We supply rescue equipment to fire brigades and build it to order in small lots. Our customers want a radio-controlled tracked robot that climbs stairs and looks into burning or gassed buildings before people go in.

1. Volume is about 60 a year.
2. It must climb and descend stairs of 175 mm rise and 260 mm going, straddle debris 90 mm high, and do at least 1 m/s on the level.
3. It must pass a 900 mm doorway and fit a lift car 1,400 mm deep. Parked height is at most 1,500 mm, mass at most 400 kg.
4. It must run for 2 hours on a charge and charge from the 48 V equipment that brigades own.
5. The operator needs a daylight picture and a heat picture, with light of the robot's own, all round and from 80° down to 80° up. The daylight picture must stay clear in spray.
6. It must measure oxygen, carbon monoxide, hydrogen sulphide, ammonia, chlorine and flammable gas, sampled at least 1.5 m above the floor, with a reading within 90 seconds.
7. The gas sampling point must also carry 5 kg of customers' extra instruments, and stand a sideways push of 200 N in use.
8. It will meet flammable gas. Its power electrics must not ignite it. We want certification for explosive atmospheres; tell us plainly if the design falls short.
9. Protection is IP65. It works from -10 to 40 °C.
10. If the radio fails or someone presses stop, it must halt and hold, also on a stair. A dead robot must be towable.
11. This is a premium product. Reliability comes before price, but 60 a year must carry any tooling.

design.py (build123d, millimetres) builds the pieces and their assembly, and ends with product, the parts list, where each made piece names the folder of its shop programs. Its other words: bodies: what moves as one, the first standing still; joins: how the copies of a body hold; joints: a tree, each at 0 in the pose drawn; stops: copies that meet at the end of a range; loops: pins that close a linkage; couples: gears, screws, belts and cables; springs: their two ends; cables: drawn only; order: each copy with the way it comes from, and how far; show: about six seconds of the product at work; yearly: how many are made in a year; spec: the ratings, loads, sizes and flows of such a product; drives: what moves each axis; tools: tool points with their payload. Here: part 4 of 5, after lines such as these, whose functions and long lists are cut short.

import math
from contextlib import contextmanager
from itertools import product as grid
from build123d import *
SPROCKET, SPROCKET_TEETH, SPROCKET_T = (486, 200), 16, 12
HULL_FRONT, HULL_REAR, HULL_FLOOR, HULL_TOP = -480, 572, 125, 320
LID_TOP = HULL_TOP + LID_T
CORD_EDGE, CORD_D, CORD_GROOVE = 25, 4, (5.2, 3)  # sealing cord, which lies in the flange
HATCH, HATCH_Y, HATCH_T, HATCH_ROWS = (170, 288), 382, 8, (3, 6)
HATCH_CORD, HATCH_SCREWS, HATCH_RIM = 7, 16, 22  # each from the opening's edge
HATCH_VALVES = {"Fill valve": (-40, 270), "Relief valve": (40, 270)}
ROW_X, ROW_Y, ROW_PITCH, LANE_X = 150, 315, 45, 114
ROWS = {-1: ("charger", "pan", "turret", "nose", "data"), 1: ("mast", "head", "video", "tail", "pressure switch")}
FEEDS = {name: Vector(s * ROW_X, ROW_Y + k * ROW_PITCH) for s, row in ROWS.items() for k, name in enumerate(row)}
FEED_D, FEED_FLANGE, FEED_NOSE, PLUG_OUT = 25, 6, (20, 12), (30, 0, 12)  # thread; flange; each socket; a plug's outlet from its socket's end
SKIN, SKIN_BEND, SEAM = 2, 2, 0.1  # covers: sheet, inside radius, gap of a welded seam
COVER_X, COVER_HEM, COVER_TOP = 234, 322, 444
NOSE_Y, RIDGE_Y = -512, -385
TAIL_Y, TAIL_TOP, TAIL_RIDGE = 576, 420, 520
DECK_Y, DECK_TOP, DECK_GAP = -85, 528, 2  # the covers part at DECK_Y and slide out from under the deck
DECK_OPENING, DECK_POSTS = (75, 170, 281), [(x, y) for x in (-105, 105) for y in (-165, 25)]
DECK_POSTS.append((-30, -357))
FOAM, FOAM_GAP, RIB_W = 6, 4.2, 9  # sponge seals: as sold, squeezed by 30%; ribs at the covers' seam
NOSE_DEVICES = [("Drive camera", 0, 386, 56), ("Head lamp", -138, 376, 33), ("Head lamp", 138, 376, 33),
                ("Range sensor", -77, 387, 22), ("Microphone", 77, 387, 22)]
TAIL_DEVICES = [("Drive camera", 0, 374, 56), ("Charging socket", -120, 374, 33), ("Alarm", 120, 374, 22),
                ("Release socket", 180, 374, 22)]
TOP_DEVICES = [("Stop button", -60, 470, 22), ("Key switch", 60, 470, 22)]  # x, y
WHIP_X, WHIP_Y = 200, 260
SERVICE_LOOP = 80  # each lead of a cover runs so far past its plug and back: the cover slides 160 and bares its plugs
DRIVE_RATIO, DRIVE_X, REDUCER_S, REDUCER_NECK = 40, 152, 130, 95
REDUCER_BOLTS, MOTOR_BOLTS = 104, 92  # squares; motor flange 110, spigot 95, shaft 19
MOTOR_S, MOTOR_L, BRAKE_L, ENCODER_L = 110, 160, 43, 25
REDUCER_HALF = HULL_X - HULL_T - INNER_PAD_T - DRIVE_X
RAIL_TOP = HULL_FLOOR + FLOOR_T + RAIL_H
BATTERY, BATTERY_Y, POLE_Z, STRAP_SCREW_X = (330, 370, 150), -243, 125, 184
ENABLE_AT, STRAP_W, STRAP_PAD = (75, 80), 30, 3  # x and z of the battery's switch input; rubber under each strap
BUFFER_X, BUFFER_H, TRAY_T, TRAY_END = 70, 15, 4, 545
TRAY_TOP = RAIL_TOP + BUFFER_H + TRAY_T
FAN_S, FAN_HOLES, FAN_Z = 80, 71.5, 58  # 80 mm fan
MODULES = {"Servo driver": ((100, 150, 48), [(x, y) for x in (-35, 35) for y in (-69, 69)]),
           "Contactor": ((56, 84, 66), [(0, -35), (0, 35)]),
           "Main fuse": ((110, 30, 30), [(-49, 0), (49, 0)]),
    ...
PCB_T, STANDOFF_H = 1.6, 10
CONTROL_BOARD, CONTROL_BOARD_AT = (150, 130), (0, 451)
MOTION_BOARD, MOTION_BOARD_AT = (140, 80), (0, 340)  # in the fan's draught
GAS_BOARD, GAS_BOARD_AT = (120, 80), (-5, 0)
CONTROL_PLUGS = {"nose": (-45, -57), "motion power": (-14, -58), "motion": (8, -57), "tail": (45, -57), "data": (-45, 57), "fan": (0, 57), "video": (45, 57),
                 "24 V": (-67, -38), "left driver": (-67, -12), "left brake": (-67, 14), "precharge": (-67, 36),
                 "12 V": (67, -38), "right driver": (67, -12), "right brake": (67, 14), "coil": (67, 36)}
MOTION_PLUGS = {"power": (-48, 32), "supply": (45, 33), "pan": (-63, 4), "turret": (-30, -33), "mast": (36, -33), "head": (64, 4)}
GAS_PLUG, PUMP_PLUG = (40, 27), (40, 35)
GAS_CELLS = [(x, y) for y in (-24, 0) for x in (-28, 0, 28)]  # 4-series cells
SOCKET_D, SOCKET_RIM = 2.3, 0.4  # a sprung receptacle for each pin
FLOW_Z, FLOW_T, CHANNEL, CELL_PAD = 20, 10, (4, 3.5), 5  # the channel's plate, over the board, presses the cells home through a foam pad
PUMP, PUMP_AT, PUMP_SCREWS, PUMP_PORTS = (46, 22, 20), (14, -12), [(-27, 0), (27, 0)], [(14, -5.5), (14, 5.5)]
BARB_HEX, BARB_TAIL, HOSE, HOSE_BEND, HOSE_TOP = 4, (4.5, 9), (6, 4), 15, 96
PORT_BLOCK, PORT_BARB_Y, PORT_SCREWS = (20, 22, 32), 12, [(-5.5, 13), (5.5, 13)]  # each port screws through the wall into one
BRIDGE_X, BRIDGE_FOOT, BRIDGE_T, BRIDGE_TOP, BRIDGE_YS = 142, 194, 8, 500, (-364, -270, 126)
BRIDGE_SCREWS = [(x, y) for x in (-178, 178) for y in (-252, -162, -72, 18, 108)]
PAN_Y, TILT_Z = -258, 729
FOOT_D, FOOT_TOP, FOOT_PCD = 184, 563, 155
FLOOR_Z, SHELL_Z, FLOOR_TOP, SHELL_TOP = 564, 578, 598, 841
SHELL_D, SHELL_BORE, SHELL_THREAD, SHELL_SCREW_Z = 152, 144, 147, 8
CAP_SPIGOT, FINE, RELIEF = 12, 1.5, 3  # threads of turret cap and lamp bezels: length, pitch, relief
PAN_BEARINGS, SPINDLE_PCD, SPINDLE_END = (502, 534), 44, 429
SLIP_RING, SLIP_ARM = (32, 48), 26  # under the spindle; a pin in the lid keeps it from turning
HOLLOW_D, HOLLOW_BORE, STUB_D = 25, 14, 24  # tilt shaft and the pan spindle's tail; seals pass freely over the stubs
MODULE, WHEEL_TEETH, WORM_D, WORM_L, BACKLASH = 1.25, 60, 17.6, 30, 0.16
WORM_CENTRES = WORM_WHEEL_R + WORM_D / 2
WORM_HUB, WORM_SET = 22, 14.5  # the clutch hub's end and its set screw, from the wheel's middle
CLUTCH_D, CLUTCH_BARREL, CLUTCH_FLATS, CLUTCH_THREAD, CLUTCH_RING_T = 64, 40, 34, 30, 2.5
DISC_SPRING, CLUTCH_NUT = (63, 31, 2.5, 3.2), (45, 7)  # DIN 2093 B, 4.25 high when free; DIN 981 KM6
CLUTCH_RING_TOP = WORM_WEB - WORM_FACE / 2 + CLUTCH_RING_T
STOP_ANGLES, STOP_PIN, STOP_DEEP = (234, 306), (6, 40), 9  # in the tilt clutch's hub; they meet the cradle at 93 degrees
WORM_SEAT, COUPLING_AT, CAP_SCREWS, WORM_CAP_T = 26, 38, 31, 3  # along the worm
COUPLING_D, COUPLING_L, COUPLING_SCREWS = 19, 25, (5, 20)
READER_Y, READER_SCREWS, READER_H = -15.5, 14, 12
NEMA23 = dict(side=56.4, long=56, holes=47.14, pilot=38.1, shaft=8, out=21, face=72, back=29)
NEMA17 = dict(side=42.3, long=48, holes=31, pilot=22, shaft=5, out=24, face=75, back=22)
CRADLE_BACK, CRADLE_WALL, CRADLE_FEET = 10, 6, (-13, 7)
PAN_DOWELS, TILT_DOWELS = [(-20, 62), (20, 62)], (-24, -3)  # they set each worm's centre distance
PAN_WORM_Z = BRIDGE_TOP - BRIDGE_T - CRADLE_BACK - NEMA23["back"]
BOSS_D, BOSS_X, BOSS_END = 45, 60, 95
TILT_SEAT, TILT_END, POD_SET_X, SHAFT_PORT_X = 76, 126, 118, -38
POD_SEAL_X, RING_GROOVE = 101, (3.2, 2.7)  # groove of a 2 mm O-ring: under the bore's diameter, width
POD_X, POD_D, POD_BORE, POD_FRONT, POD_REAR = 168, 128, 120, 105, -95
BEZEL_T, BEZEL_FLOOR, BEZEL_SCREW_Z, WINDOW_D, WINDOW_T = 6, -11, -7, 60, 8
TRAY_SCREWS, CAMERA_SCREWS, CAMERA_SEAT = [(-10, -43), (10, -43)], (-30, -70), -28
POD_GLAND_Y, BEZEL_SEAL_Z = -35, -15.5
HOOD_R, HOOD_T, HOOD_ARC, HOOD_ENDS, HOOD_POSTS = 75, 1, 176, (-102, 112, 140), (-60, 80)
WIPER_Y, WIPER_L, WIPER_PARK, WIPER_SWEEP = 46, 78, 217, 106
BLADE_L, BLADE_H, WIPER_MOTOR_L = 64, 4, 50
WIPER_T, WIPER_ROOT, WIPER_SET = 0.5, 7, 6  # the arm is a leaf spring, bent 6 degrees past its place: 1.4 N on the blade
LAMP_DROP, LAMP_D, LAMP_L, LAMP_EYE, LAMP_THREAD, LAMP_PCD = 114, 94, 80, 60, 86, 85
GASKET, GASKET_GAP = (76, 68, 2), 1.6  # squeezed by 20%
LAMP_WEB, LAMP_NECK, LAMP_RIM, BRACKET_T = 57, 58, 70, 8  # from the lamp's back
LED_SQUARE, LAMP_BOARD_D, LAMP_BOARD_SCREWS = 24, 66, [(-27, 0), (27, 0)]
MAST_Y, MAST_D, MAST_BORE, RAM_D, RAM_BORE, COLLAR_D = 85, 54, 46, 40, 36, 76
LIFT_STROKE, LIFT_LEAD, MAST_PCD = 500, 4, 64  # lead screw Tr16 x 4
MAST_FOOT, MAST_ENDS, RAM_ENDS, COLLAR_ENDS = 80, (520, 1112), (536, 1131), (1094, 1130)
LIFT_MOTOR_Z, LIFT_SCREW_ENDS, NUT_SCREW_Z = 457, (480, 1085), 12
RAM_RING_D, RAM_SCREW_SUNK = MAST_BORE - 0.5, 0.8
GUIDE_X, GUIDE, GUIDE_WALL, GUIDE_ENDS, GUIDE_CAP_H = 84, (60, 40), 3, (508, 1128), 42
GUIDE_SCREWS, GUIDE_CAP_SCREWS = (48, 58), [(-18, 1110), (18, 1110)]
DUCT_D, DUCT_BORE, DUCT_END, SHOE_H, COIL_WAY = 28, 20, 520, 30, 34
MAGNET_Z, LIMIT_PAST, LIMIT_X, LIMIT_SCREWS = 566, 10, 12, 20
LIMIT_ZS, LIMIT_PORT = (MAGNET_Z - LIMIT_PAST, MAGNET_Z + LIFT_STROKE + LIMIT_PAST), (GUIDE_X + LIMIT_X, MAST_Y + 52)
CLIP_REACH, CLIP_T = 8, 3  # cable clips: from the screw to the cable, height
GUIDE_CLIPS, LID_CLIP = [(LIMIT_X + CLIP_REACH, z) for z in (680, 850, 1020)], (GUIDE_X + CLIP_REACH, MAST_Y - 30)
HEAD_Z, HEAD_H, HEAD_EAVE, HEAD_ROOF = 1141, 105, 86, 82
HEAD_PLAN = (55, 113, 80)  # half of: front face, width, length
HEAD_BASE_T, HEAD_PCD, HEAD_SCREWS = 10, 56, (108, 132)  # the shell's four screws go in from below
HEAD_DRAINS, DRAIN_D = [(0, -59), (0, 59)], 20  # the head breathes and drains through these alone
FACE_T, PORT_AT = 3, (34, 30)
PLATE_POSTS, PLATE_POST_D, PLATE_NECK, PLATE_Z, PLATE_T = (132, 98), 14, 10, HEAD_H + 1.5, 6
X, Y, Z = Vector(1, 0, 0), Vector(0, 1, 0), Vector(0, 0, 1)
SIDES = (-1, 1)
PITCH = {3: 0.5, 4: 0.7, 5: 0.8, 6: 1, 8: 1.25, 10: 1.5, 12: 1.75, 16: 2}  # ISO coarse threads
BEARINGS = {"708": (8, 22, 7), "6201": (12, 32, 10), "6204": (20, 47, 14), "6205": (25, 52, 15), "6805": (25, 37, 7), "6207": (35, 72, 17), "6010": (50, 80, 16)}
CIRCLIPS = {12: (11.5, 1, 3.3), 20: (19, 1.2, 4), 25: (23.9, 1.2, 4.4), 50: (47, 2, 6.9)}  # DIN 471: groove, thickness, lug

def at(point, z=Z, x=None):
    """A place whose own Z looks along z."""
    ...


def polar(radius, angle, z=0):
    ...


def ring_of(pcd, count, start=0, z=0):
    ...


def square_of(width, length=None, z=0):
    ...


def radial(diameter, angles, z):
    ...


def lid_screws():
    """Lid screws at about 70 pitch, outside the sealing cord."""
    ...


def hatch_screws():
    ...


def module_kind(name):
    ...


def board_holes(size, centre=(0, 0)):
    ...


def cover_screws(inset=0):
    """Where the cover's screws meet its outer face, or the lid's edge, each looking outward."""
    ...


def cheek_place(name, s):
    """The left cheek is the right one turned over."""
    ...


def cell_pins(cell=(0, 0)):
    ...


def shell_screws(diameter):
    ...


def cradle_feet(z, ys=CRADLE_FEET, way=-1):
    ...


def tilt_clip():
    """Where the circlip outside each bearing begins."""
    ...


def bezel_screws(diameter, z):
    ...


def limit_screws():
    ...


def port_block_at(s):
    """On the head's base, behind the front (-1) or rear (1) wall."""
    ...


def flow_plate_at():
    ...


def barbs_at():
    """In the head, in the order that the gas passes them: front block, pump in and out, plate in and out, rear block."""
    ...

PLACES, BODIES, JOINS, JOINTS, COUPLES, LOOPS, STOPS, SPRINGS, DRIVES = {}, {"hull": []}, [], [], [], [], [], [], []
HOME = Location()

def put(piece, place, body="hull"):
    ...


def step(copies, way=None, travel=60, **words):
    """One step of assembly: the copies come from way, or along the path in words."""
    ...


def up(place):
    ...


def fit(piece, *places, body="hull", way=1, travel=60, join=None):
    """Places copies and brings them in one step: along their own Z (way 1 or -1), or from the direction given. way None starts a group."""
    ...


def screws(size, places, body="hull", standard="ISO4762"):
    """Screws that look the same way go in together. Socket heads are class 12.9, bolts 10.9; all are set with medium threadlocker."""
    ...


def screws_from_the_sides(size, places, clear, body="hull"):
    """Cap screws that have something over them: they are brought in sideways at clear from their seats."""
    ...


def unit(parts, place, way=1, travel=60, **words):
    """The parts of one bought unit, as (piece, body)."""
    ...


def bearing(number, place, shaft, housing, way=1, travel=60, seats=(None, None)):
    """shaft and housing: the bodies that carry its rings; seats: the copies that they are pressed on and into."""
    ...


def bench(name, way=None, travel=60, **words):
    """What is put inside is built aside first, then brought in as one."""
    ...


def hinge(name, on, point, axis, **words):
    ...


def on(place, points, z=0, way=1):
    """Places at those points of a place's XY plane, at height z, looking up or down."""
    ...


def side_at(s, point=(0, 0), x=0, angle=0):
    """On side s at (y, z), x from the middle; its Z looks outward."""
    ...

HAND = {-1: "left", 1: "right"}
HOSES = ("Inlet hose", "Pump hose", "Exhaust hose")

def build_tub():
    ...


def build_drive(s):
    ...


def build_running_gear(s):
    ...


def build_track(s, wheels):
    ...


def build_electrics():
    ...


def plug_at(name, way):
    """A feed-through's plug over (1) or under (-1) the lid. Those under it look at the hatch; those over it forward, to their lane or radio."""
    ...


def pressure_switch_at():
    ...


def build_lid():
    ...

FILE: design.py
def build_hatch():
    """The tub's leads are plugged in under the lid through the opening, which is then shut."""
    for s, row in ROWS.items():
        step([put("Angled plug", plug_at(name, -1)) for name in row if name in FEEDS], path=[-Z * FEED_NOSE[1], -X * s * (ROW_X - 40), Z * 80])
    fit("Hatch cord", Pos(0, 0, LID_TOP - CORD_GROOVE[1] / 2))
    with bench("hatch", Z):
        fit("Hatch", Pos(0, 0, LID_TOP), way=None)
        for piece, point in HATCH_VALVES.items():
            fit(piece, Pos(*point, LID_TOP + HATCH_T))
    screws("M5x14", on(HOME, hatch_screws(), LID_TOP + HATCH_T))


def coupling_screw(place, end, shaft, body):
    fit("Set screw M4x5", place * radial(shaft + 10, [90], COUPLING_SCREWS[end])[0], body=body, travel=35)


def build_clutch(place, motor, body):
    """The worm wheel on its hub, with the encoder's ring. The nut is locked with threadlocker."""
    hub = fit("Clutch hub", place, body=body, way=None)
    wheel = fit("Worm wheel", place, body=body)
    for piece, z in (("Clutch ring", -CLUTCH_RING_T), ("Disc spring", 0), ("Clutch nut", DISC_SPRING[3])):
        fit(piece, place * Pos(0, 0, CLUTCH_RING_TOP + z), body=body)
    fit("Encoder ring", place * Pos(0, 0, motor["back"] - READER_H), body=body, join=(hub, "glue"))
    return hub, wheel

def build_worm_drive(axis, place, motor, carrier):
    """The cradle with its worm, stepper and encoder reader."""
    worm_body, end, along = f"{axis} worm", WORM_SEAT + BEARINGS["708"][2], place * at((0, 0, 0), X, -Y)
    frame = fit(f"{axis.title()} cradle", place, body=carrier, way=None)
    fit("Encoder reader", place * Pos(0, 0, motor["back"]), body=carrier, way=-1)
    screws("M3x12", on(place, [(s * READER_SCREWS / 2, READER_Y) for s in SIDES], motor["back"] + CRADLE_BACK - 4), carrier)
    with bench(worm_body, -up(along), 110):
        worm = fit("Worm", along, body=worm_body, way=None)
        for way in SIDES:
            bearing("708", along * at((0, 0, way * WORM_SEAT), Z * way), worm_body, carrier, 1, 30, (worm, frame))
    cap = place * at((-end, 0, 0), -X)
    fit("Worm cap", cap, body=carrier)
    screws("M3x10", on(cap, [(s * CAP_SCREWS / 2, 0) for s in SIDES], WORM_CAP_T), carrier)
    coupling = along * Pos(0, 0, COUPLING_AT)
    fit(f"Coupling 8x{motor['shaft']}", coupling, body=worm_body)
    coupling_screw(coupling, 0, 8, worm_body)
    face = place * at((motor["face"], 0, 0), -X)
    stepper = unit([(f"{axis.title()} stepper case", carrier), (f"{axis.title()} stepper shaft", worm_body)], face, -1, 30)
    coupling_screw(coupling, 1, motor["shaft"], worm_body)
    if motor is NEMA23:
        screws("M5x10", on(face, square_of(motor["holes"]), -5, -1), carrier)
    else:
        screws("M3x10", on(face, square_of(motor["holes"]), CRADLE_WALL), carrier)
    hinge(worm_body, carrier, along.position, up(along))
    return worm, stepper


def build_pan():
    centre, place = Pos(0, PAN_Y, 0), Pos(0, PAN_Y + WORM_CENTRES, PAN_WORM_Z)
    wheel_place, under = Pos(0, PAN_Y, PAN_WORM_Z), BRIDGE_TOP - BRIDGE_T
    with bench("turret foot", Z, 100):
        foot = fit("Turret foot", centre, way=None)
        upper = bearing("6010", centre * Pos(0, 0, PAN_BEARINGS[1]), "pan", "hull", seats=(None, foot))
        fit("Shaft seal 140", centre * at((0, 0, FOOT_TOP - 1), -Z), way=-1, join=(foot, "press"))
        spindle = fit("Pan spindle", centre, body="pan", travel=140)
        JOINS.append([upper[0], spindle, "press"])
        bearing("6010", centre * Pos(0, 0, PAN_BEARINGS[0]), "pan", "hull", -1, 100, (spindle, foot))
        fit("Circlip 50", centre * Pos(0, 0, PAN_BEARINGS[0] - CIRCLIPS[50][1]), body="pan", way=-1, travel=80, join=(spindle, "snap"))
    bolts = ring_of(FOOT_PCD, 6)
    screws("M8x20", on(centre, bolts[:1] + bolts[3:], under, -1))
    with bench("pan wheel", -Z):
        _, wheel = build_clutch(wheel_place, NEMA23, "pan")
    screws("M8x10", [wheel_place * radial(HOLLOW_D + 18 - 0.03, [180], -WORM_SET)[0]], "pan", "ISO4026")
    with bench("pan drive", path=[Y * 25, -Z * 160]):
        worm, stepper = build_worm_drive("pan", place, NEMA23, "hull")
    fit("Dowel 6x30", *on(centre, PAN_DOWELS, BRIDGE_TOP + 12, -1), travel=100, join=(foot, "press"))
    screws("M8x30", on(centre, bolts[1:3], under - CRADLE_BACK, -1))
    rotor, _ = unit([("Slip ring rotor", "pan"), ("Slip ring stator", "hull")], centre * Pos(0, 0, SPINDLE_END), -1)
    JOINS.append([rotor, spindle, "glue"])
    hinge("pan", "hull", (0, PAN_Y, FOOT_TOP), Z, range=[-180, 180])
    COUPLES.append({"follows": "pan worm", "drive": "pan", "ratio": WHEEL_TEETH, "between": [worm, wheel]})
    DRIVES.append({"joint": "pan", "by": stepper, "rated": 20, "peak": 30, "speed": 24})


def build_mast():
    centre, guide, under = Pos(0, MAST_Y, 0), Pos(GUIDE_X, MAST_Y, 0), BRIDGE_TOP - BRIDGE_T
    with bench("mast", Z, 100):
        foot = fit("Mast foot", centre, way=None)
        rings = bearing("6201", centre * Pos(0, 0, BRIDGE_TOP), "lift screw", "hull", -1)
        screw = fit("Lift screw", centre, body="lift screw", travel=80, join=(rings[0], "press"))
        fit("Circlip 12", centre * Pos(0, 0, BRIDGE_TOP - CIRCLIPS[12][1]), body="lift screw", way=-1, join=(screw, "snap"))
        with bench("ram", Z, 600):
            ram = fit("Ram tube", centre, body="lift", way=None)
            ring = fit("Ram ring", centre * Pos(0, 0, RAM_ENDS[0]), body="lift", way=-1, travel=90)
            nut = fit("Lift nut", centre * Pos(0, 0, RAM_ENDS[0]), body="lift", way=-1)
            screws("M4x10", [centre * p for p in radial(RAM_RING_D - 0.2 - 2 * RAM_SCREW_SUNK, (0, 180), RAM_ENDS[0] + NUT_SCREW_Z)], "lift", "ISO10642")
        fit("Mast tube", centre, travel=650, join=(foot, "glue"))  # the epoxy also seals the socket
        bush = fit("Mast bush", centre * Pos(0, 0, MAST_ENDS[1]))
        collar = fit("Mast collar", centre)
        fit("Rod wiper", centre * at((0, 0, COLLAR_ENDS[1] - 0.5), -Z), way=-1, join=(collar, "press"))
        screws("M6x10", [centre * p for p in radial(MAST_D + 20, (45, 135), COLLAR_ENDS[0] + 9)], standard="ISO4026")
        fit("Ram flange", centre, body="lift", join=(ram, "glue"))
    coupling = centre * at((0, 0, LIFT_SCREW_ENDS[0] + 12), -Z)
    fit("Coupling 8x8", coupling, body="lift screw")
    coupling_screw(coupling, 0, 8, "lift screw")
    with bench("lift motor", -Z, 170):
        fit("Motor bell", centre, way=None)
        motor = unit([("Lift motor case", "hull"), ("Lift motor shaft", "lift screw")], centre * Pos(0, 0, LIFT_MOTOR_Z), -1)
        screws("M4x10", on(centre, ring_of(32, 4, 45), LIFT_MOTOR_Z + 4))
    screws("M5x25", on(centre, ring_of(MAST_PCD, 4, 45), under - 6, -1))
    coupling_screw(coupling, 1, 8, "lift screw")
    with bench("guide", Z):
        base = fit("Guide base", guide * Pos(0, 0, BRIDGE_TOP), way=None)
        fit("Guide tube", guide, join=(base, "weld"))
    screws("M5x16", on(guide, square_of(*GUIDE_SCREWS), under, -1))
    JOINTS.append({"name": "lift", "type": "slide", "on": "hull", "moves": "lift", "at": [0, MAST_Y, COLLAR_ENDS[1]], "axis": Z, "range": [0, LIFT_STROKE]})
    STOPS.append({"joint": "lift", "at": LIFT_STROKE, "between": [ring, bush]})
    hinge("lift screw", "hull", (0, MAST_Y, BRIDGE_TOP), Z)
    COUPLES.append({"follows": "lift screw", "drive": "lift", "ratio": -360 / LIFT_LEAD, "between": [screw, nut], "unit": True})
    DRIVES.append({"joint": "lift", "by": motor, "rated": 300, "peak": 440, "speed": 20})


DEVICE_PARTS = {"Drive camera": ["case", "window", "emitters"], "Head lamp": ["case", "lens"], "Range sensor": ["case", "face"],
                "Stop button": ["body", "head"]}


def mount_device(name, place, thread):
    parts = unit([(f"{name} {part}".strip(), "hull") for part in DEVICE_PARTS.get(name, [""])], place, travel=90)
    if name in ("Drive camera", "Head lamp"):  # their glass is cemented in
        JOINS.extend([a, b, "glue"] for a, b in zip(parts, parts[1:]))
    fit(f"Panel nut M{thread}", place * at((0, 0, -SKIN), -Z), travel=70)


def build_deck():
    under = DECK_TOP - SKIN
    with bench("deck", Z, 720):
        walls = [fit("Deck wall", Pos(0, DECK_Y, 0) * Rot(0, 0, turn), way=way, travel=100) for turn, way in ((0, None), (180, 1))]
        top = fit("Deck top", Pos(0, DECK_Y, 0))
        fit("Deck post", *on(HOME, DECK_POSTS, BRIDGE_TOP), way=-1, travel=90, join=(top, "weld"))
        sole = fit("Deck sole", Pos(0, 0, COVER_TOP + FOAM_GAP), way=-1)
        JOINS.extend([[*walls, "weld"], *[[plate, wall, "weld"] for plate in (top, sole) for wall in walls]])
        for post, x, y in (("Turret", 0, PAN_Y), ("Mast", 0, MAST_Y), ("Guide", GUIDE_X, MAST_Y)):
            fit(f"{post} collar seal", Pos(x, y, under - FOAM), way=-1, travel=90, join=(top, "glue"))
        fit("Deck seal", Pos(0, 0, COVER_TOP + FOAM_GAP - FOAM), way=-1, join=(sole, "glue"))
        mount_device("Twin gland M12", Pos(*LIMIT_PORT, DECK_TOP), 12)
    screws("M6x35", on(HOME, DECK_POSTS, DECK_TOP), standard="ISO7380")


def across(s, y, t):
    """A flat piece drawn in (x, z) for the right side, on side s, from y to y + t."""
    return at((0, y + t * (s > 0), 0), -Y * s, X * s)


def build_covers():
    with bench("front cover", -Y, 480):
        cover = fit("Front cover", HOME, way=None)
        nose = fit("Nose panel", HOME, way=-Y, travel=150, join=(cover, "weld"))
        for name, s in grid(("outer cheek", "inner cheek"), SIDES):
            fit(name.capitalize(), cheek_place(name, s), way=X * s, travel=130, join=(nose, "weld"))
        fit("Seam rib", *[across(s, DECK_Y - FOAM_GAP / 2 - SKIN, SKIN) for s in SIDES], way=Y, join=(cover, "weld"))
        for name, x, z, thread in NOSE_DEVICES:
            mount_device(name, at((x, NOSE_Y, z), -Y, X), thread)
    with bench("rear cover", Y, 700):
        cover = fit("Rear cover", HOME, way=None)
        fit("Tail panel", HOME, way=Y, travel=80, join=(cover, "weld"))
        ribs = [fit("Seam rib", across(s, DECK_Y + FOAM_GAP / 2, SKIN), way=-Y, join=(cover, "weld")) for s in SIDES]
        for s, rib in zip(SIDES, ribs):
            fit("Seam seal", across(s, DECK_Y + FOAM_GAP / 2 - FOAM, FOAM), way=-Y, join=(rib, "glue"))
        for name, x, z, thread in TAIL_DEVICES:
            mount_device(name, at((x, TAIL_Y, z), Y, -X), thread)
        for name, x, y, thread in TOP_DEVICES + [("Antenna socket", s * WHIP_X, WHIP_Y, 16) for s in SIDES]:
            mount_device(name, Pos(x, y, COVER_TOP), thread)
    screws("M6x12", cover_screws(), standard="ISO7380")
    for name, s in (("Data whip", -1), ("Video whip", 1)):
        fit(name, Pos(s * WHIP_X, WHIP_Y, COVER_TOP + 5))


def build_turret():
    centre, place = Pos(0, PAN_Y, 0), at((0, PAN_Y + WORM_CENTRES, TILT_Z), X, -Z)
    axis = at((0, PAN_Y, TILT_Z), X, -Z)
    with bench("turret floor", Z):
        floor = fit("Turret floor", centre, body="pan", way=None)
        fit("O-ring 140", centre * Pos(0, 0, FLOOR_TOP - 4), body="pan")
        for pin, seat in zip(("Diamond pin", "Dowel 4x16"), cradle_feet(FLOOR_TOP - 8, TILT_DOWELS, 1)):  # the lands stand square to the line of the pins
            fit(pin, centre * seat, body="pan", travel=20, join=(floor, "press"))
        with bench("tilt drive", Z):
            worm, stepper = build_worm_drive("tilt", place, NEMA17, "pan")
        screws("M5x45", [centre * p for p in cradle_feet(FLOOR_Z + 0.1)], "pan", "ISO10642")
    screws("M6x45", on(centre, ring_of(SPINDLE_PCD, 4, 45), FLOOR_TOP), "pan")
    with bench("turret shell", Z, 280):
        shell = fit("Turret shell", centre, body="pan", way=None)
        bosses = [fit("Turret boss", side_at(s, (PAN_Y, TILT_Z)), body="pan", way=-1, travel=50, join=(shell, "weld")) for s in SIDES]
    screws("M5x12", [centre * p for p in shell_screws(SHELL_D - 0.2)], "pan", "ISO10642")
    with bench("tilt wheel", path=[-Y * 9, Z * 170]):
        hub, wheel = build_clutch(axis, NEMA17, "tilt")
        for pin in radial(44 - 2 * STOP_DEEP, STOP_ANGLES, -WORM_SET):
            fit("Dowel 6x40", axis * pin, body="tilt", travel=20, join=(hub, "press"))
    with bench("tilt shaft", X, 260):
        shaft = fit("Tilt shaft", at(axis.position, X, Z), body="tilt", way=None)
        fit("Cable bush", at(axis.position + X * SHAFT_PORT_X, -Z), body="tilt", join=(shaft, "glue"))
    for s, boss in zip(SIDES, bosses):  # all of these go on over the shaft's end
        end = side_at(s, (PAN_Y, TILT_Z))
        inner, _ = bearing("6805", end * Pos(0, 0, TILT_SEAT), "tilt", "pan", seats=(None, boss))
        JOINS.append([inner, shaft, "glue"])  # retaining compound
        fit("Circlip 25", end * Pos(0, 0, tilt_clip()), body="tilt", join=(shaft, "snap"))
        fit("Shaft seal 25", end * at((0, 0, BOSS_END - 0.5), -Z), body="pan", way=-1, join=(boss, "press"))
        fit("O-ring 20.5", end * Pos(0, 0, POD_SEAL_X), body="tilt", travel=35)
    screws("M8x10", [axis * radial(HOLLOW_D + 18, [180], -WORM_SET)[0]], "tilt", "ISO4026")
    with bench("turret cap", Z):
        fit("Turret cap", centre * Pos(0, 0, SHELL_TOP), body="pan", way=None)
        fit("O-ring 140", centre * Pos(0, 0, SHELL_TOP - CAP_SPIGOT - 6), body="pan", way=-1)
    hinge("tilt", "pan", axis.position, X, range=[-90, 90])
    COUPLES.append({"follows": "tilt worm", "drive": "tilt", "ratio": WHEEL_TEETH, "between": [worm, wheel]})
    DRIVES.append({"joint": "tilt", "by": stepper, "rated": 10, "peak": 14, "speed": 12})


def pod_at(s):
    return at((s * POD_X, PAN_Y, TILT_Z), -Y)


def build_pod(s):
    pod, tilt = pod_at(s), dict(body="tilt")
    lamp, bezel = pod * Pos(0, -LAMP_DROP, POD_FRONT - LAMP_L), pod * Pos(0, 0, POD_FRONT - BEZEL_T)
    posts = [pod * radial(POD_D, [90], z)[0] for z in HOOD_POSTS]
    with bench(f"{HAND[s]} pod", X * s):
        tube = fit("Pod tube", pod * Rot(0, 0, 90 + 90 * s), way=None, **tilt)
        boss = put("Pod boss", side_at(s, (PAN_Y, TILT_Z), angle=180), **tilt)
        step([boss], path=[X * s * 50, -Y * 140])
        JOINS.append([boss, tube, "weld"])
        fit("Pod cap", pod * Pos(0, 0, POD_REAR), way=-1, join=(tube, "weld"), **tilt)
        fit("Hood post", *posts, join=(tube, "weld"), **tilt)
        fit("Lamp bracket", lamp * Pos(0, 0, -BRACKET_T), way=-Z, join=(tube, "weld"), **tilt)
        with bench(f"{HAND[s]} lamp", -Y):
            fit("Lamp body", lamp, way=None, **tilt)
            board = fit("Lamp board", lamp * Pos(0, 0, LAMP_WEB), **tilt)
            screws("M3x8", on(lamp, LAMP_BOARD_SCREWS, LAMP_WEB + PCB_T), "tilt")
            fit("Lamp reflector", *on(lamp, square_of(LED_SQUARE), LAMP_WEB + PCB_T), join=(board, "glue"), **tilt)
            for z, way in ((0, -1), (LAMP_RIM, 1)):
                fit("Lamp gasket", lamp * Pos(0, 0, z + GASKET_GAP / 2), way=way, **tilt)
            fit("Lamp glass" if s > 0 else "Lamp diffuser", lamp * Pos(0, 0, LAMP_RIM + GASKET_GAP), **tilt)
            fit("Lamp bezel", lamp, **tilt)
        screws("M4x16", on(lamp, ring_of(LAMP_PCD, 3, 30), -BRACKET_T, -1), "tilt")
        fit("Cable gland M12", *on(lamp, [(0, 0)], -BRACKET_T, -1), *on(pod, [(0, POD_GLAND_Y)], POD_REAR - 4, -1), travel=20, **tilt)
    screws("M8x10", [at((s * POD_SET_X, PAN_Y - STUB_D / 2 - 9, TILT_Z), -Y)], "tilt", "ISO4026")
    floor = bezel * Pos(0, 0, BEZEL_FLOOR)
    with bench(f"{HAND[s]} bezel", -Y, 130):
        front = fit("Pod bezel" if s > 0 else "Wiper bezel", bezel, way=None, **tilt)
        # Germanium looks opaque, but passes the 8 to 14 micrometres that the thermal camera sees.
        fit("Germanium window" if s > 0 else "Glass window", bezel * Pos(0, 0, BEZEL_T - WINDOW_T), join=(front, "glue"), **tilt)
        fit("O-ring 116", bezel * Pos(0, 0, BEZEL_SEAL_Z), way=-1, **tilt)
        if s < 0:
            pin = floor * Pos(0, WIPER_Y, 0) * Rot(0, 0, WIPER_PARK - 90)
            arm_place = pin * Pos(0, 0, BEZEL_T - BEZEL_FLOOR)
            fit("Sealing washer", pin * at((0, 0, 0), -Z), travel=20, **tilt)
            motor = unit([("Wiper motor case", "tilt"), ("Wiper motor shaft", "wiper")], pin, -1)
            with bench("wiper arm", -Y):
                arm = fit("Wiper arm", arm_place, body="wiper", way=None)
                fit("Wiper blade", arm_place, body="wiper", way=-1, join=(arm, "glue"))
            fit("Lock nut M3", arm_place * Pos(0, 0, WIPER_ROOT + WIPER_T), body="wiper", travel=10)
            hinge("wiper", "tilt", pin.position, -Y, range=[0, WIPER_SWEEP])
            DRIVES.append({"joint": "wiper", "by": motor, "rated": 0.3, "peak": 0.5, "speed": 90})
        with bench(f"{HAND[s]} camera", Y):
            fit("Camera tray", floor, way=None, **tilt)
            fit("Thermal camera" if s > 0 else "Zoom camera", floor, way=Z, **tilt)
            screws("M3x6", [floor * at((0, CAMERA_SEAT - SKIN, z), -Y) for z in CAMERA_SCREWS], "tilt")
        screws("M4x8", on(floor, TRAY_SCREWS, -SKIN, -1), "tilt")
    screws("M4x10", [bezel * p for p in bezel_screws(POD_D - 0.2, 0)], "tilt", "ISO10642")
    fit("Hood", pod, way=Z, travel=90, **tilt)
    screws("M4x8", [p * Pos(0, 0, HOOD_R - POD_D / 2) for p in posts], "tilt", "ISO7380")


def build_head():
    guide, head, lift = Pos(GUIDE_X, MAST_Y, 0), Pos(0, MAST_Y, HEAD_Z), dict(body="lift")
    back = GUIDE[1] / 2
    fit("Limit switch", *[guide * at((LIMIT_X, back, z), Y, Z) for z in LIMIT_ZS], way=Z)
    screws("M3x10", [guide * at((x, back + 7, z), Y) for x, z in limit_screws()])
    fit("Cable clip", *[guide * at((x, back, z), Y) for x, z in GUIDE_CLIPS])
    screws("M3x6", [guide * at((x, back + CLIP_T, z), Y) for x, z in GUIDE_CLIPS])
    with bench("duct", Z, 650):
        duct = fit("Duct", guide, way=None, **lift)
        fit("Ring magnet", guide * Pos(0, 0, MAGNET_Z), way=-1, travel=70, join=(duct, "glue"), **lift)
        fit("Duct shoe", guide * Pos(0, 0, DUCT_END), way=-1, join=(duct, "glue"), **lift)
    with bench("guide cap", Z, 120):
        fit("Guide cap", guide, way=None)
        fit("O-ring 27", guide * Pos(0, 0, GUIDE_ENDS[1] + 5), travel=15)
    screws("M3x8", [guide * at((x, back + 4, z), Y) for x, z in GUIDE_CAP_SCREWS])
    with bench("head base", Z):
        base = fit("Head base", head, way=None, **lift)  # set on ram flange and duct in sealant, as are all screws and standoffs through it
        fit("Head seal", head * Pos(0, 0, HEAD_BASE_T), join=(base, "glue"), **lift)
        blocks = [head * port_block_at(s) for s in SIDES]
        fit("Port block", *blocks, **lift)
        screws("M4x16", [place for at_block in blocks for place in on(at_block, PORT_SCREWS, 0.1 - HEAD_BASE_T, -1)], "lift", "ISO10642")
        fit("Instrument post", *on(head, square_of(*PLATE_POSTS), HEAD_BASE_T), **lift)
        screws("M5x20", on(head, square_of(*PLATE_POSTS), 0.1, -1), "lift", "ISO10642")
        fit("Breather drain", *on(head, HEAD_DRAINS, 0, -1), **lift)
    screws("M5x20", on(head, ring_of(HEAD_PCD, 4, 45), HEAD_BASE_T), "lift")
    fit("Cable grip", guide * Pos(0, 0, HEAD_Z + HEAD_BASE_T), join=(duct, "press"), **lift)
    screws("M5x12", [head * at((GUIDE_X + DUCT_D / 2 + 12, 0, HEAD_BASE_T / 2), X)], "lift", "ISO4026")
    stack, corners = head * Pos(*GAS_BOARD_AT, HEAD_BASE_T + STANDOFF_H), board_holes(GAS_BOARD)
    fit("Standoff", *on(stack, corners, -STANDOFF_H), travel=15, **lift)
    with bench("gas board", Z):
        board = fit("Gas board", stack, way=None, **lift)
        fit("Pin socket", *on(stack, [pin for cell in GAS_CELLS for pin in cell_pins(cell)], PCB_T), travel=10, join=(board, "solder"), **lift)
    fit("Long standoff", *on(stack, corners, PCB_T), travel=15, **lift)
    fit("Gas cell", *on(stack, GAS_CELLS, PCB_T + SOCKET_RIM), **lift)
    flow, barbs = head * flow_plate_at(), [head * Pos(point - Z * BARB_HEX) for point in barbs_at()]
    with bench("flow plate", Z):
        plate = fit("Flow plate", flow, way=None, **lift)
        fit("Cell pad", flow * Pos(0, 0, -CELL_PAD), way=-1, join=(plate, "glue"), **lift)
        inlet, outlet = [fit("Hose barb", place, travel=10, **lift) for place in barbs[3:5]]
        pump = fit("Gas pump", flow * Pos(*PUMP_AT, FLOW_T), **lift)
        screws("M3x8", on(flow * Pos(PUMP_AT), PUMP_SCREWS, FLOW_T + 3), "lift")
    screws("M3x16", on(flow, corners, FLOW_T), "lift")
    front, rear = [fit("Hose barb", place, travel=10, **lift) for place in barbs[::5]]
    for piece, tails in zip(HOSES, ((front, pump), (pump, inlet), (outlet, rear))):
        hose = fit(piece, head, travel=15, **lift)
        JOINS.extend([hose, tail, "press"] for tail in tails)
    ends = [head * at((0, s * HEAD_PLAN[2], 0), Y * s, -X * s) for s in SIDES]
    with bench("head shell", Z, 110):
        walls = [fit("Head wall", head, way=None, **lift), fit("Head wall", head * Rot(0, 0, 180), way=Y, travel=120, **lift)]
        for point in square_of(*HEAD_SCREWS, HEAD_BASE_T):
            fit("Head post", head * Pos(point), way=-1, join=(walls[point.Y > 0], "weld"), **lift)
        roof = fit("Head roof", head, **lift)
        JOINS.extend([[*walls, "weld"], *[[roof, wall, "weld"] for wall in walls]])
        for end, wall in zip(ends, walls):
            fit("Face plate", end, join=(wall, "glue"), **lift)
    screws_from_the_sides("M4x20", on(head, square_of(*HEAD_SCREWS), 0, -1), 24, "lift")  # past the breather drains
    for end in ends:
        fit("Sealing washer", end * Pos(*PORT_AT, 0), travel=10, **lift)
        fit("Gas port", end * Pos(*PORT_AT, 1.5), **lift)
    fit("Sealing washer", *on(head, square_of(*PLATE_POSTS), HEAD_H), travel=10, **lift)
    fit("Instrument plate", head * Pos(0, 0, PLATE_Z), **lift)
    screws("M5x20", on(head, square_of(*PLATE_POSTS), PLATE_Z + PLATE_T - 0.1), "lift", "ISO10642")


build_tub()
for hand in SIDES:
    build_drive(hand)
    build_track(hand, build_running_gear(hand))
build_electrics()
fit("Lid cord", Pos(0, 0, HULL_TOP - CORD_GROOVE[1] / 2))
with bench("top", Z):
    build_lid()
    with bench("bridge", Z, 200):
        fit("Bridge", HOME, way=None)
        build_pan()
        build_mast()
    screws("M5x14", on(HOME, BRIDGE_SCREWS, LID_TOP + BRIDGE_T))
    build_deck()
    build_turret()
    for hand in SIDES:
        build_pod(hand)
    build_head()
screws_from_the_sides("M8x20", on(HOME, lid_screws(), LID_TOP), 160)
build_hatch()
build_covers()


# ---------------------------------------------------------------- cables
def cable(d, *corners, finish="black rubber"):
    """Runs straight from corner to corner, with bends of a little over three diameters. A name among them is the body from there on."""
    body, points = "hull", []
    for corner in corners:
        if isinstance(corner, str):
            body = corner
        else:
            points.append((body, Vector(corner)))
    runs = [b - a for (_, a), (_, b) in zip(points, points[1:])]
    through = []
    for (body, point), before, after in zip(points, runs[:1] + runs, runs + runs[-1:]):
        come, go = before.normalized(), after.normalized()
        back = 3.3 * d * math.tan(math.radians(come.get_angle(go)) / 2)
        if back > 0.5 and max(before.length, after.length) > 3 * d:
            through += [[body, point - come * back, come], [body, point + go * back, go]]
        else:
            through.append([body, point, (come + go).normalized()])
    CABLES.append({"d": d, "finish": finish, "through": through})


def over(start, end, z, *between):
    """Up from one plug, across at height z, and down into another."""
    return [start, *[(*tuple(p)[:2], z) for p in (start, *between, end)], end]


def terminal(name, x, row=-1, copy=0):
    """On a module's front (-1) or rear (1) row of plugs."""
    (_, long, high), holes = MODULES[module_kind(name)]
    along = abs(holes[0][1]) > abs(holes[0][0])
    return PLACES[name][copy].position + Vector(x, row * (long / 2 - 7 - 12 * along), high)


def control(name):
    return Vector(*CONTROL_BOARD_AT, TRAY_TOP + STANDOFF_H + PCB_T) + CONTROL_PLUGS[name]


def motion(name):
    return Vector(*MOTION_BOARD_AT, TRAY_TOP + STANDOFF_H + PCB_T) + MOTION_PLUGS[name]


def outlet(place, *along, beside=0, reach=PLUG_OUT):
    """Points on the line that leaves a plug, the first at its outlet."""
    return [(place * Pos(Vector(reach) + (more, beside, 0))).position for more in (0, *along)]


def inside(name, end, *between, beside=0):
    """From a plug under the lid, level by those points, and down into another."""
    start, turn = outlet(plug_at(name, -1), 30, beside=beside)
    return [start, turn, *[(*tuple(p)[:2], start.Z) for p in (*between, end)], end]


def lane(name, z, beside=0):
    """From a plug on the lid into the lane beside the hatch, and along it at height z to the hatch's front edge."""
    start, turn = outlet(plug_at(name, 1), (ROW_X - LANE_X) * math.sqrt(2) - PLUG_OUT[0], beside=beside)
    return [start, turn, Vector(turn.X, turn.Y - 45, z), Vector(turn.X, HATCH_Y - HATCH[1] / 2 - HATCH_RIM, z)]


def wire_tub():
    red, grey, blue = [dict(finish=f"{colour} rubber") for colour in ("red", "grey", "blue")]
    pole_y, pole_z = BATTERY_Y + BATTERY[1] / 2 + 10, RAIL_TOP + POLE_Z
    stud = PLACES["Contactor"][0].position + Z * MODULES["Contactor"][0][2]
    fuse, minus = terminal("Main fuse", -30), terminal("Minus bar", 30)
    cable(9, (-40, pole_y, pole_z), (-40, 100, pole_z), (fuse.X, fuse.Y, pole_z), fuse, **red)
    cable(9, *over(terminal("Main fuse", 30), stud + Vector(14, 3.5), 262), **red)
    cable(9, (40, pole_y, pole_z), (40, -10, pole_z), (minus.X, minus.Y, pole_z), minus)
    cable(3, *over(stud + Vector(0, 18, -8), control("coil"), 243, (76, 80), (76, 440)), **grey)
    for x, way, z, side in ((-25, -12, 222, 70), (25, 8, 216, 62)):  # the two poles of the precharge unit, each behind its fuse
        cable(3, *over(terminal("Fuse block", way), terminal("Precharge unit", x, 1), z, (-side, 225), (-side, 151)), **red)
    cable(3, *over(terminal("Precharge unit", 25), control("precharge"), 228, (-82, 200), (-82, 440)), **grey)
    cable(5, *over(terminal("Fuse block", -40), terminal("Brake chopper", -45), 234), **red)
    cable(5, *over(terminal("Minus bar", 0, 1), terminal("Brake chopper", 0), 226))
    cable(5, *over(terminal("Fuse block", 42), terminal("Charge diode", -25, 1), 222, (70, 225), (70, 151)), **red)
    cable(5, *over(terminal("Minus bar", 36, 1), terminal("Charge diode", -25), 220))
    cable(3, *over(Vector(30, TRAY_END - 12, TRAY_TOP + FAN_Z + FAN_S / 2), control("fan"), 278), **grey)
    for copy, s in enumerate(SIDES):
        x, rail, back = s * DRIVE_X, ("24 V", "12 V")[copy], SPROCKET[0] - REDUCER_NECK - MOTOR_L
        phases, plug_z, converter = terminal("Servo driver", s * 14, 1, copy), SPROCKET[1] + MOTOR_S / 2 + 11, f"Converter {rail}"
        cable(9, *over(stud + Vector(s * 14, -3.5), terminal("Fuse block", s * 52), 280), **red)  # its switched and its live bar
        cable(7, *over(stud + Vector(-17, 2 - s * 2, 0), terminal("Servo driver", -s * 25, copy=copy), 254), **red)
        cable(7, *over(terminal("Minus bar", s * 12), terminal("Servo driver", s * 10, copy=copy), 294))
        cable(11, phases, (x, phases.Y, plug_z), (x, back + 20, plug_z), finish="orange rubber")
        cable(5, *over(Vector(x + s * 2, back - BRAKE_L - 12, SPROCKET[1] + 29), terminal("Servo driver", s * 38, 1, copy), 250), **grey)
        cable(4, *over(Vector(x - s * 25, back - 20, SPROCKET[1] + 45), control(f"{HAND[s]} brake"), 272, (s * 80, back + 20), (s * 80, 400)), **grey)
        cable(4, *over(terminal("Servo driver", -s * 38, 1, copy), control(f"{HAND[s]} driver"), 236, (s * 84, 150), (s * 82, 400)), **grey)
        cable(5, *over(terminal("Fuse block", 25 + s * 6), terminal(converter, -s * 22, 1), 246 + 4 * s), **red)
        cable(5, *over(terminal("Minus bar", s * 22, 1), terminal(converter, s * 14), 212))
        cable(5, *over(terminal(converter, s * 24, 1), control(rail), 212, (s * 78, 200), (s * 78, 370)), **red)  # two cores
    cable(5, *over(control("motion power"), motion("power"), 210), **red)
    cable(6, *over(control("motion"), motion("supply"), 210))
    cable(4, *over(motion("head"), terminal("Barrier", 0), 256, (72, 310), (68, 20)), **grey)
    cable(4, *inside("head", terminal("Barrier", 0, 1), (90, 60)), **blue)
    cable(8, *inside("charger", terminal("Charge diode", 25, 1), (-70, 225), (60, 200)))
    for d, name, end in ((7, "pan", motion("pan")), (9, "turret", motion("turret")), (8, "mast", motion("mast")),
                         *[(8, name, control(name)) for name in ("nose", "data", "video")]):
        cable(d, *inside(name, end))
    cable(7, *inside("tail", control("tail"), beside=-3))
    # The key's two cores go on through the pressure switch to the battery's switch input.
    enable, socket = Vector(ENABLE_AT[0], pole_y, RAIL_TOP + ENABLE_AT[1]), (PLUG_OUT[0], 0, 2 * PLUG_OUT[2])
    cable(4, *outlet(plug_at("tail", -1), 16, beside=3), *outlet(pressure_switch_at(), 16, beside=-3, reach=socket)[::-1], **grey)
    start, turn = outlet(pressure_switch_at(), 30, beside=3, reach=socket)
    cable(4, start, turn, (84, 450, 282), (84, 30, 282), (enable.X, 0, enable.Z), enable, **grey)


def looped(plug, way, z, *lead):
    """A cover's lead: along those points, on along Y past its plug, and back to it at height z."""
    last, turn = Vector(lead[-1]), plug.Y + way * SERVICE_LOOP
    return [*lead, (last.X, last.Y + way * 45, z), (last.X, turn, z), (plug.X, turn, z), (plug.X, plug.Y, z), plug]


def wire_lid():
    plug = terminal("Junction box", -25, 1)
    cable(8, *lane("nose", 395), (-LANE_X, -300, 395), (plug.X, plug.Y, 395), plug)
    for name, z, x in (("charger", 362, -34), ("tail", 384, 34)):
        plug = terminal("Junction box", x, -1, 1)
        cable(8, *lane(name, z), (3 * x, plug.Y, z + 12), (plug.X, plug.Y, 396), plug)
    for s, name in zip(SIDES, ("data", "video")):
        radio, socket = f"{name.title()} radio", Vector(s * WHIP_X, WHIP_Y, COVER_TOP - 16)
        (start, turn), plug = outlet(plug_at(name, 1), 14), terminal(radio, s * 16)
        cable(7, start, turn, (turn.X, turn.Y - 60, 386), (plug.X, plug.Y, 386), plug)
        plug = terminal(radio, -s * 10, 1)
        cable(5, *over(plug, socket, 400, (plug.X, plug.Y - SERVICE_LOOP - 20), (socket.X, plug.Y - SERVICE_LOOP - 20)))
    for k, ((_, x, z, _), deep, to) in enumerate(zip(NOSE_DEVICES, (60, 35, 35, 40, 30), (34, -34, 20, -12, 8))):
        cable(4, *looped(terminal("Junction box", to), 1, 402 + 6 * k, (x, NOSE_Y + deep, z), (x, NOSE_Y + deep + 10, z)))
    leads = zip(TAIL_DEVICES, (3.5, 8, 3.5, 4), (60, 30, 35, 30), (34, -34, 22, -22), (411, 419, 427, 433), (0, -100, 70, 110))
    for (_, x, z, _), d, deep, to, high, along in leads:
        cable(d, *looped(terminal("Junction box", to, 1, 1), -1, high, (x, TAIL_Y - deep, z), (x, TAIL_Y - deep - 14, z), (along, 480, (z + high) / 2)))
    for (_, x, y, _), deep, to, high in zip(TOP_DEVICES, (47, 45), (-10, 10), (409, 403)):
        cable(3.5, *looped(terminal("Junction box", to, 1, 1), -1, high, (x, y, COVER_TOP - deep), (x, y, 378), (x, y - 30, 378)))

def wire_mast():
    (x, y), back = LIMIT_PORT, MAST_Y + GUIDE[1] / 2 + CLIP_T + 0.5
    end, level = LIMIT_SCREWS / 2 + 6, lane("mast", 0)[0].Z
    cable(5, *lane("mast", level, beside=-4), (LANE_X - 10, MAST_Y + 65, level), (0, MAST_Y + 55, level), (0, MAST_Y + 21, level))
    for s, start, out in ((-1, LIMIT_ZS[0] + end, LIMIT_ZS[0] + 32), (1, LIMIT_ZS[1] - end, LIMIT_ZS[0] + 60)):
        cable(3, *over(Vector(x, back, start), Vector(x, y + s * 1.6, DECK_TOP), out), (x, y + s * 1.6, level + 6 + s * 1.6),
              *lane("mast", level, beside=2.5 - s * 1.6)[::-1])
    # A coiled length under the duct pays out as the mast rises. The clip on the lid and the grip in the duct take its pull.
    foot, count = Vector(GUIDE_X, MAST_Y, 385), 156
    swell = [math.sin(math.pi / 2 * min(k, count - k, 8) / 8) ** 2 for k in range(count + 1)]
    coil = [foot + polar(12.5 * swell[k], 30 * k, sum(0.4 + 8 * (1 - part) for part in swell[:k])) for k in range(count + 1)]
    board = Vector(GAS_BOARD_AT[0], MAST_Y + GAS_BOARD_AT[1], HEAD_Z + HEAD_BASE_T + STANDOFF_H + PCB_T)
    lying = LID_TOP + CLIP_T + 0.5
    cable(4, *lane("head", 373), (LANE_X, MAST_Y - 60, 373), (GUIDE_X, MAST_Y - 60, 373), (GUIDE_X, MAST_Y - 60, lying), (GUIDE_X, MAST_Y, lying),
          *coil[:-8], "lift", *coil[-8:], *over(Vector(GUIDE_X, MAST_Y, HEAD_Z), board + GAS_PLUG, HEAD_Z + 60), finish="blue rubber")
    pump, plug = board + Vector(PUMP_AT[0] - 12, PUMP_AT[1] + PUMP[1] / 2, FLOW_Z + FLOW_T + PUMP[2] / 2), board + PUMP_PLUG
    cable(2.5, "lift", pump, (pump.X, plug.Y, pump.Z), (plug.X, plug.Y, pump.Z), plug)


def wire_turret():
    worm_y, grey = PAN_Y + WORM_CENTRES, dict(finish="grey rubber")
    reader_y = worm_y + READER_Y - 2

    def spindle(x, y):
        """From the slip ring's rotor up the hollow spindle."""
        return ["pan", (x, PAN_Y + y, SPINDLE_END + 15), (x, PAN_Y + y, FLOOR_TOP)]

    cable(9, *lane("turret", 384), (-LANE_X, PAN_Y + 90, 384), (0, PAN_Y + 80, 400), (0, PAN_Y + SLIP_RING[0] / 2, 400))
    motor, reader = Vector(NEMA23["face"] + 46, worm_y, PAN_WORM_Z - NEMA23["side"] / 2), Vector(50, reader_y, PAN_WORM_Z + 23)
    for d, beside, end, more in ((5, 2.5, motor, []), (3, -2.5, reader, [(12, reader_y, reader.Z)])):
        way = lane("pan", 373, beside)
        cable(d, *way, (way[-1].X, -90 + 4 * beside, 373), (end.X, end.Y, 373), end, *more, **grey)
    cable(4, *spindle(2.3, 2.3), (2.3, PAN_Y + 2.3, 622), (2.3, worm_y - NEMA17["side"] / 2, 622), **grey)
    cable(3, *spindle(2.3, -2.3), (2.3, PAN_Y - 2.3, 640), (16, reader_y, 685), (16, reader_y, TILT_Z - 12), **grey)
    for s in SIDES:
        x, y, port, rear = s * POD_X, PAN_Y + s * 2.3, SHAFT_PORT_X - s * 1.5, PAN_Y + 2
        cable(4, *spindle(-2.3, s * 2.3), (-2.3, y, 615), (-28, y - 48, 652), "tilt", (port, y, TILT_Z - 40), (port, y, TILT_Z + 2),
              (s * (TILT_END + 10), y, TILT_Z + 2), (s * (TILT_END + 10), rear + 35, TILT_Z + 2), (x, rear + 35, TILT_Z + 2), (x, rear, TILT_Z + 2))
        gland_z, lamp_z, loop = TILT_Z + POD_GLAND_Y, TILT_Z - LAMP_DROP, PAN_Y - POD_REAR + 35
        cable(4, "tilt", (x, rear, TILT_Z - 15), (x, rear + 20, TILT_Z - 15), (x, rear + 60, gland_z), (x, loop, gland_z), (x, loop, lamp_z),
              (x, PAN_Y - POD_FRONT + LAMP_L - LAMP_WEB, lamp_z))
    cable(2.5, "tilt", (-POD_X, rear, TILT_Z + 18), (-POD_X, rear + 15, TILT_Z + 18), (-POD_X, rear + 15, TILT_Z + WIPER_Y),
          (-POD_X, PAN_Y - POD_FRONT + BEZEL_T - BEZEL_FLOOR + WIPER_MOTOR_L, TILT_Z + WIPER_Y))


# The key switch turns the battery's protection board on and off, and with it every rail. The pressure switch lies in series with it: under
#   30 mbar of nitrogen all goes dead. Outside the tub, motors are brushless or steppers, and switches and slip ring are sealed.
# Rail 48 V, 125 A fuse: battery, fuse, contactor, the two servo drivers (50 A, 100 A peak; 16 and 10 mm2). Every thinner lead leaves the fuse
#   block, whose two bars hang on the contactor's studs by 16 mm2. Live bar: each converter 10 A, precharge 3 A, charging 25 A. Switched bar:
#   precharge 3 A, and 25 A for the brake chopper, which takes what the drivers give back downstairs.
# Charging: socket, rear junction box, charge diode, fuse block (4 mm2). The diode keeps the socket and its lead dead.
#   Two pilot cores in the socket's lead put its pilot contact, in the rear junction box, in the feed of both contacts of the stop button:
#   while the charger is plugged in, the contactor stays open and the brakes stay set.
# Minus: battery to the minus bar; from it one lead each to both drivers, both converters, the chopper and the charge diode.
# Rail 24 V, 8 A fuse: converter, control board. From there fan, range sensor, alarm and the stop chain.
# Rail 12 V, 8 A fuse: converter, control board. From there radios, panel cameras, head lamps, microphone, and by the motion board pods and head.
# Every branch that leaves the tub has a self-resetting fuse under its plug's rating, so that a chafed cable doesn't call for opening the hatch.
# Track motors: three phases (orange, 6 mm2) and an encoder cable from each servo driver; CAN to the control board, which switches each brake.
# Stop chain: each contact of the stop button, by the rear junction box, holds one of two force-guided relays, as long as the controller hears
#   the radio and pulses the watchdog. Their contacts in series feed contactor, brakes and motion board, so a stop cuts tracks, pan, tilt and
#   lift and sets the brakes. They close again only on the operator's reset, and only if both and the contactor are read back as open.
# Tilt sensor, on the control board: beyond 20 degrees the robot creeps and the mast stays down; it stops at 48 of pitch or 30 of roll.
# Release socket: 24 V from outside lifts both brakes through diodes, so that a dead robot can be towed.
# Motion board: 24 V by a 10 A plug and a 6.3 A fuse, for 3.5 A in all. Pan and tilt steppers (1.5 A) each have a 2 A driver on it, the lift motor
#   (2.5 A, on two pins a pole) has its own inside; each has a fuse to itself. Encoders and both limit switches come by the same three plugs.
# Pods and tilt drive: by the slip ring and the hollow spindle; each pod's cable goes on through the tilt shaft to the camera, whose relay
#   output feeds its lamp. The wiper's servo takes 12 V and RS-485 from the zoom camera, and sweeps and parks by its own angle sensor.
# Head: 12 V and RS-485 through the intrinsically safe barrier, then one coiled cable (blue) by the duct to the gas board, which runs the pump.
# Whips: one coaxial cable each from its radio.
CABLES = []
wire_tub()
wire_lid()
wire_mast()
wire_turret()

# ---------------------------------------------------------------- what each piece is
def made(material, finish, *names):
    return {name: {"folder": name.lower().replace(" ", "_"), "material": material, "finish": finish} for name in names}


def bought(name, material, finish, grams, threads=None):
    return {"bought": name, "material": material, "finish": finish, "grams": grams, **({"threads": threads} if threads else {})}


def shank(d, pitch, start, end):
    return [{"male": True, "d": d, "pitch": pitch, "from": [0, 0, start], "to": [0, 0, end]}]


def tapped_holes(d, mouths, depth, pitch=None):
    return [{"male": False, "d": d, "pitch": pitch or PITCH[d], "from": Vector(p), "to": Vector(p) + depth} for p in mouths]


REDUCER = "bevel-helical reducer 40:1, 300 N m, hollow shaft 35"
MOTOR = "brushless servo motor 48 V 1.5 kW 3000 rpm 4.8 N m, with 24 V spring brake 10 N m and 1024-line encoder"
DAMPER = "coil-over damper 160 between eyes, spring 44 N/mm, with bump stop 34 long that leaves a stroke of 11"
ENCODER = "magnetic encoder ring and reader 50, bore 28, absolute 18 bit"
WORM_PAIR = "matched worm gear set, module 1.25, 60:1, 40 N m: hardened and ground worm shaft, throated wheel of CuSn12Ni, bored and recessed"
PAN_MOTOR = "NEMA stepper motor 23, 56 x 56, shaft 8, 1.2 N m, 1.5 A"
TILT_MOTOR = "NEMA stepper motor 17, 42 x 48, shaft 5, 0.55 N m, 1.5 A"
LEAD_SCREW = "lead screw Tr16 x 4 with machined end and bronze nut"
LIFT_MOTOR = "sealed brushless planetary gear motor 42 mm with built-in driver and pulse outputs, 24 V 2.5 A, 420 rpm, 0.8 N m"
WIPER_MOTOR = "sealed brushless micro servo gear motor 16 mm, 12 V, 15 rpm, 0.3 N m, with angle sensor and reversing RS-485 driver"
SLIP_RING_UNIT = "sealed capsule slip ring 32 x 48, 24 ways of 2 A, two for video"
DRIVE_CAMERA = "sealed panel camera 1080p with infrared ring and visor, M56, 12 V 4 W"
HEAD_LAMP = "sealed LED panel lamp M33, 12 V 5 W"
RANGE_SENSOR = "ultrasonic range sensor M22, 24 V"
STOP_BUTTON = "sealed emergency stop M22 with mushroom head, 2 NC"
SPONGE = "self-adhesive EPDM foam strip 6 x 6"
SLIDING_SPONGE = "self-adhesive EPDM foam strip 6 x 6, clad in a sliding polyethylene skin"
BEARING_GRAMS = {"708": (4, 8), "6207": (95, 190), "6010": (100, 160)}

PIECES = {
    **made("mild steel S235", "light grey paint", "Hull floor", "Hull side", "Hull flange", "Frame boss", "Drive pad", "Reducer pad", "Floor rail"),
    **made("steel DC01", "white paint", "Bow cover", "Front cover", "Rear cover", "Seam rib", "Nose panel", "Tail panel", "Outer cheek", "Inner cheek", "Deck wall", "Deck top", "Deck sole"),
    **made("mild steel S235", "white paint", "Deck post"),
    **made("structural steel S355", "black paint", "Side frame", "Doubler", "Damper boss", "Tension lug", "Spring lug", "Idler slide", "Swing arm", "Wheel axle", "Idler axle", "Cartridge"),
    **made("structural steel S355", "zinc steel", "Bridge", "Gib"),
    **made("mild steel S235", "zinc steel", "Battery strap", "Worm cap"),
    **made("steel C45", "chrome", "Arm pin"),
    **made("stainless steel 304", "black paint", "Roller axle"),
    **made("spring steel", "dark grey paint", "Recoil spring"),
    **made("steel C45", "zinc steel", "End plate", "Plunger"),
    **made("steel C45", "blackened steel", "Sprocket", "Sprocket hub"),
    **made("alloy steel 42CrMo4", "steel", "Drive shaft"),
    **made("alloy steel 42CrMo4", "zinc steel", "Ramp axle"),
    **made("stainless steel 420", "stainless steel", "Seal sleeve"),
    **made("rubber NR", "black rubber", "Tyre"),
    **made("acetal (POM)", "black plastic", "Return roller", "Ram ring", "Mast bush"),
    **made("PA12", "#6a6a6a plastic", "Guide cap", "Duct shoe"),
    **made("aluminium 6061-T6", "aluminium", "Lid", "Hatch", "Pan cradle", "Tilt cradle", "Motor bell", "Ram flange", "Lamp body"),
    **made("aluminium 6061-T6", "polished aluminium", "Turret foot", "Turret floor"),
    **made("aluminium 6061-T6", "black anodised", "Wheel", "Ramp wheel", "Mast foot", "Mast tube", "Ram tube", "Mast collar", "Head base", "Duct",
           "Port block", "Flow plate", "Instrument post", "Instrument plate"),
    **made("aluminium 6061-T6", "black paint", "Head post"),
    **made("aluminium 6061-T6", "#4a4a4a paint", "Guide base", "Guide tube"),
    **made("aluminium 5052-H32", "aluminium", "Tray", "Camera tray"),
    **made("aluminium 5052-H32", "black paint", "Head wall", "Head roof"),
    **made("aluminium 5052-H32", "#808080 paint", "Face plate"),
    **made("stainless steel 304", "polished stainless steel", "Turret shell", "Turret cap", "Turret boss", "Pod tube", "Pod boss", "Pod cap", "Pod bezel", "Wiper bezel", "Hood post", "Lamp bracket", "Lamp bezel"),
    **made("stainless steel 304", "stainless steel", "Pan spindle", "Tilt shaft", "Clutch hub", "Clutch ring"),
    **made("stainless spring steel 301", "stainless steel", "Wiper arm"),
    **made("stainless steel 304", "#303030 paint", "Hood"),
    **made("FR4", "green plastic", "Control board", "Motion board", "Gas board"),
    **made("FR4", "black plastic", "Lamp board"),
    "Track": bought("rubber track 150 x 60 x 47, steel cores and cords, antistatic", "rubber", "black rubber", 13100),
    "Reducer housing": bought(REDUCER, "aluminium", "grey paint", 4200, tapped_holes(10, square_of(REDUCER_BOLTS, z=REDUCER_HALF), -Z * 20)
                              + tapped_holes(8, [(-REDUCER_NECK, p.X, p.Y) for p in square_of(MOTOR_BOLTS)], X * 15)),
    "Reducer output": bought(REDUCER, "steel", "steel", 2000),
    "Reducer input": bought(REDUCER, "steel", "steel", 300),
    "Motor case": bought(MOTOR, "aluminium", "black paint", 1700),
    "Motor stator": bought(MOTOR, "laminated steel and copper", "copper", 3600),
    "Motor rotor": bought(MOTOR, "steel", "steel", 2200),
    "Motor brake": bought(MOTOR, "steel", "zinc steel", 1400),
    "Motor encoder": bought(MOTOR, "aluminium", "black plastic", 120),
    "Shaft seal 25": bought("rotary shaft seal 25 x 37 x 7, type AS, nbr", "rubber", "black rubber", 10),
    "Shaft seal 55": bought("rotary shaft seal 55 x 72 x 8, type AS, nbr", "rubber", "black rubber", 30),
    "Shaft seal 140": bought("rotary shaft seal 140 x 170 x 12, type AS, nbr", "rubber", "black rubber", 190),
    "Key 10x8x45": bought("parallel key DIN6885 A 10 x 8 x 45, steel C45", "steel C45", "steel", 27),
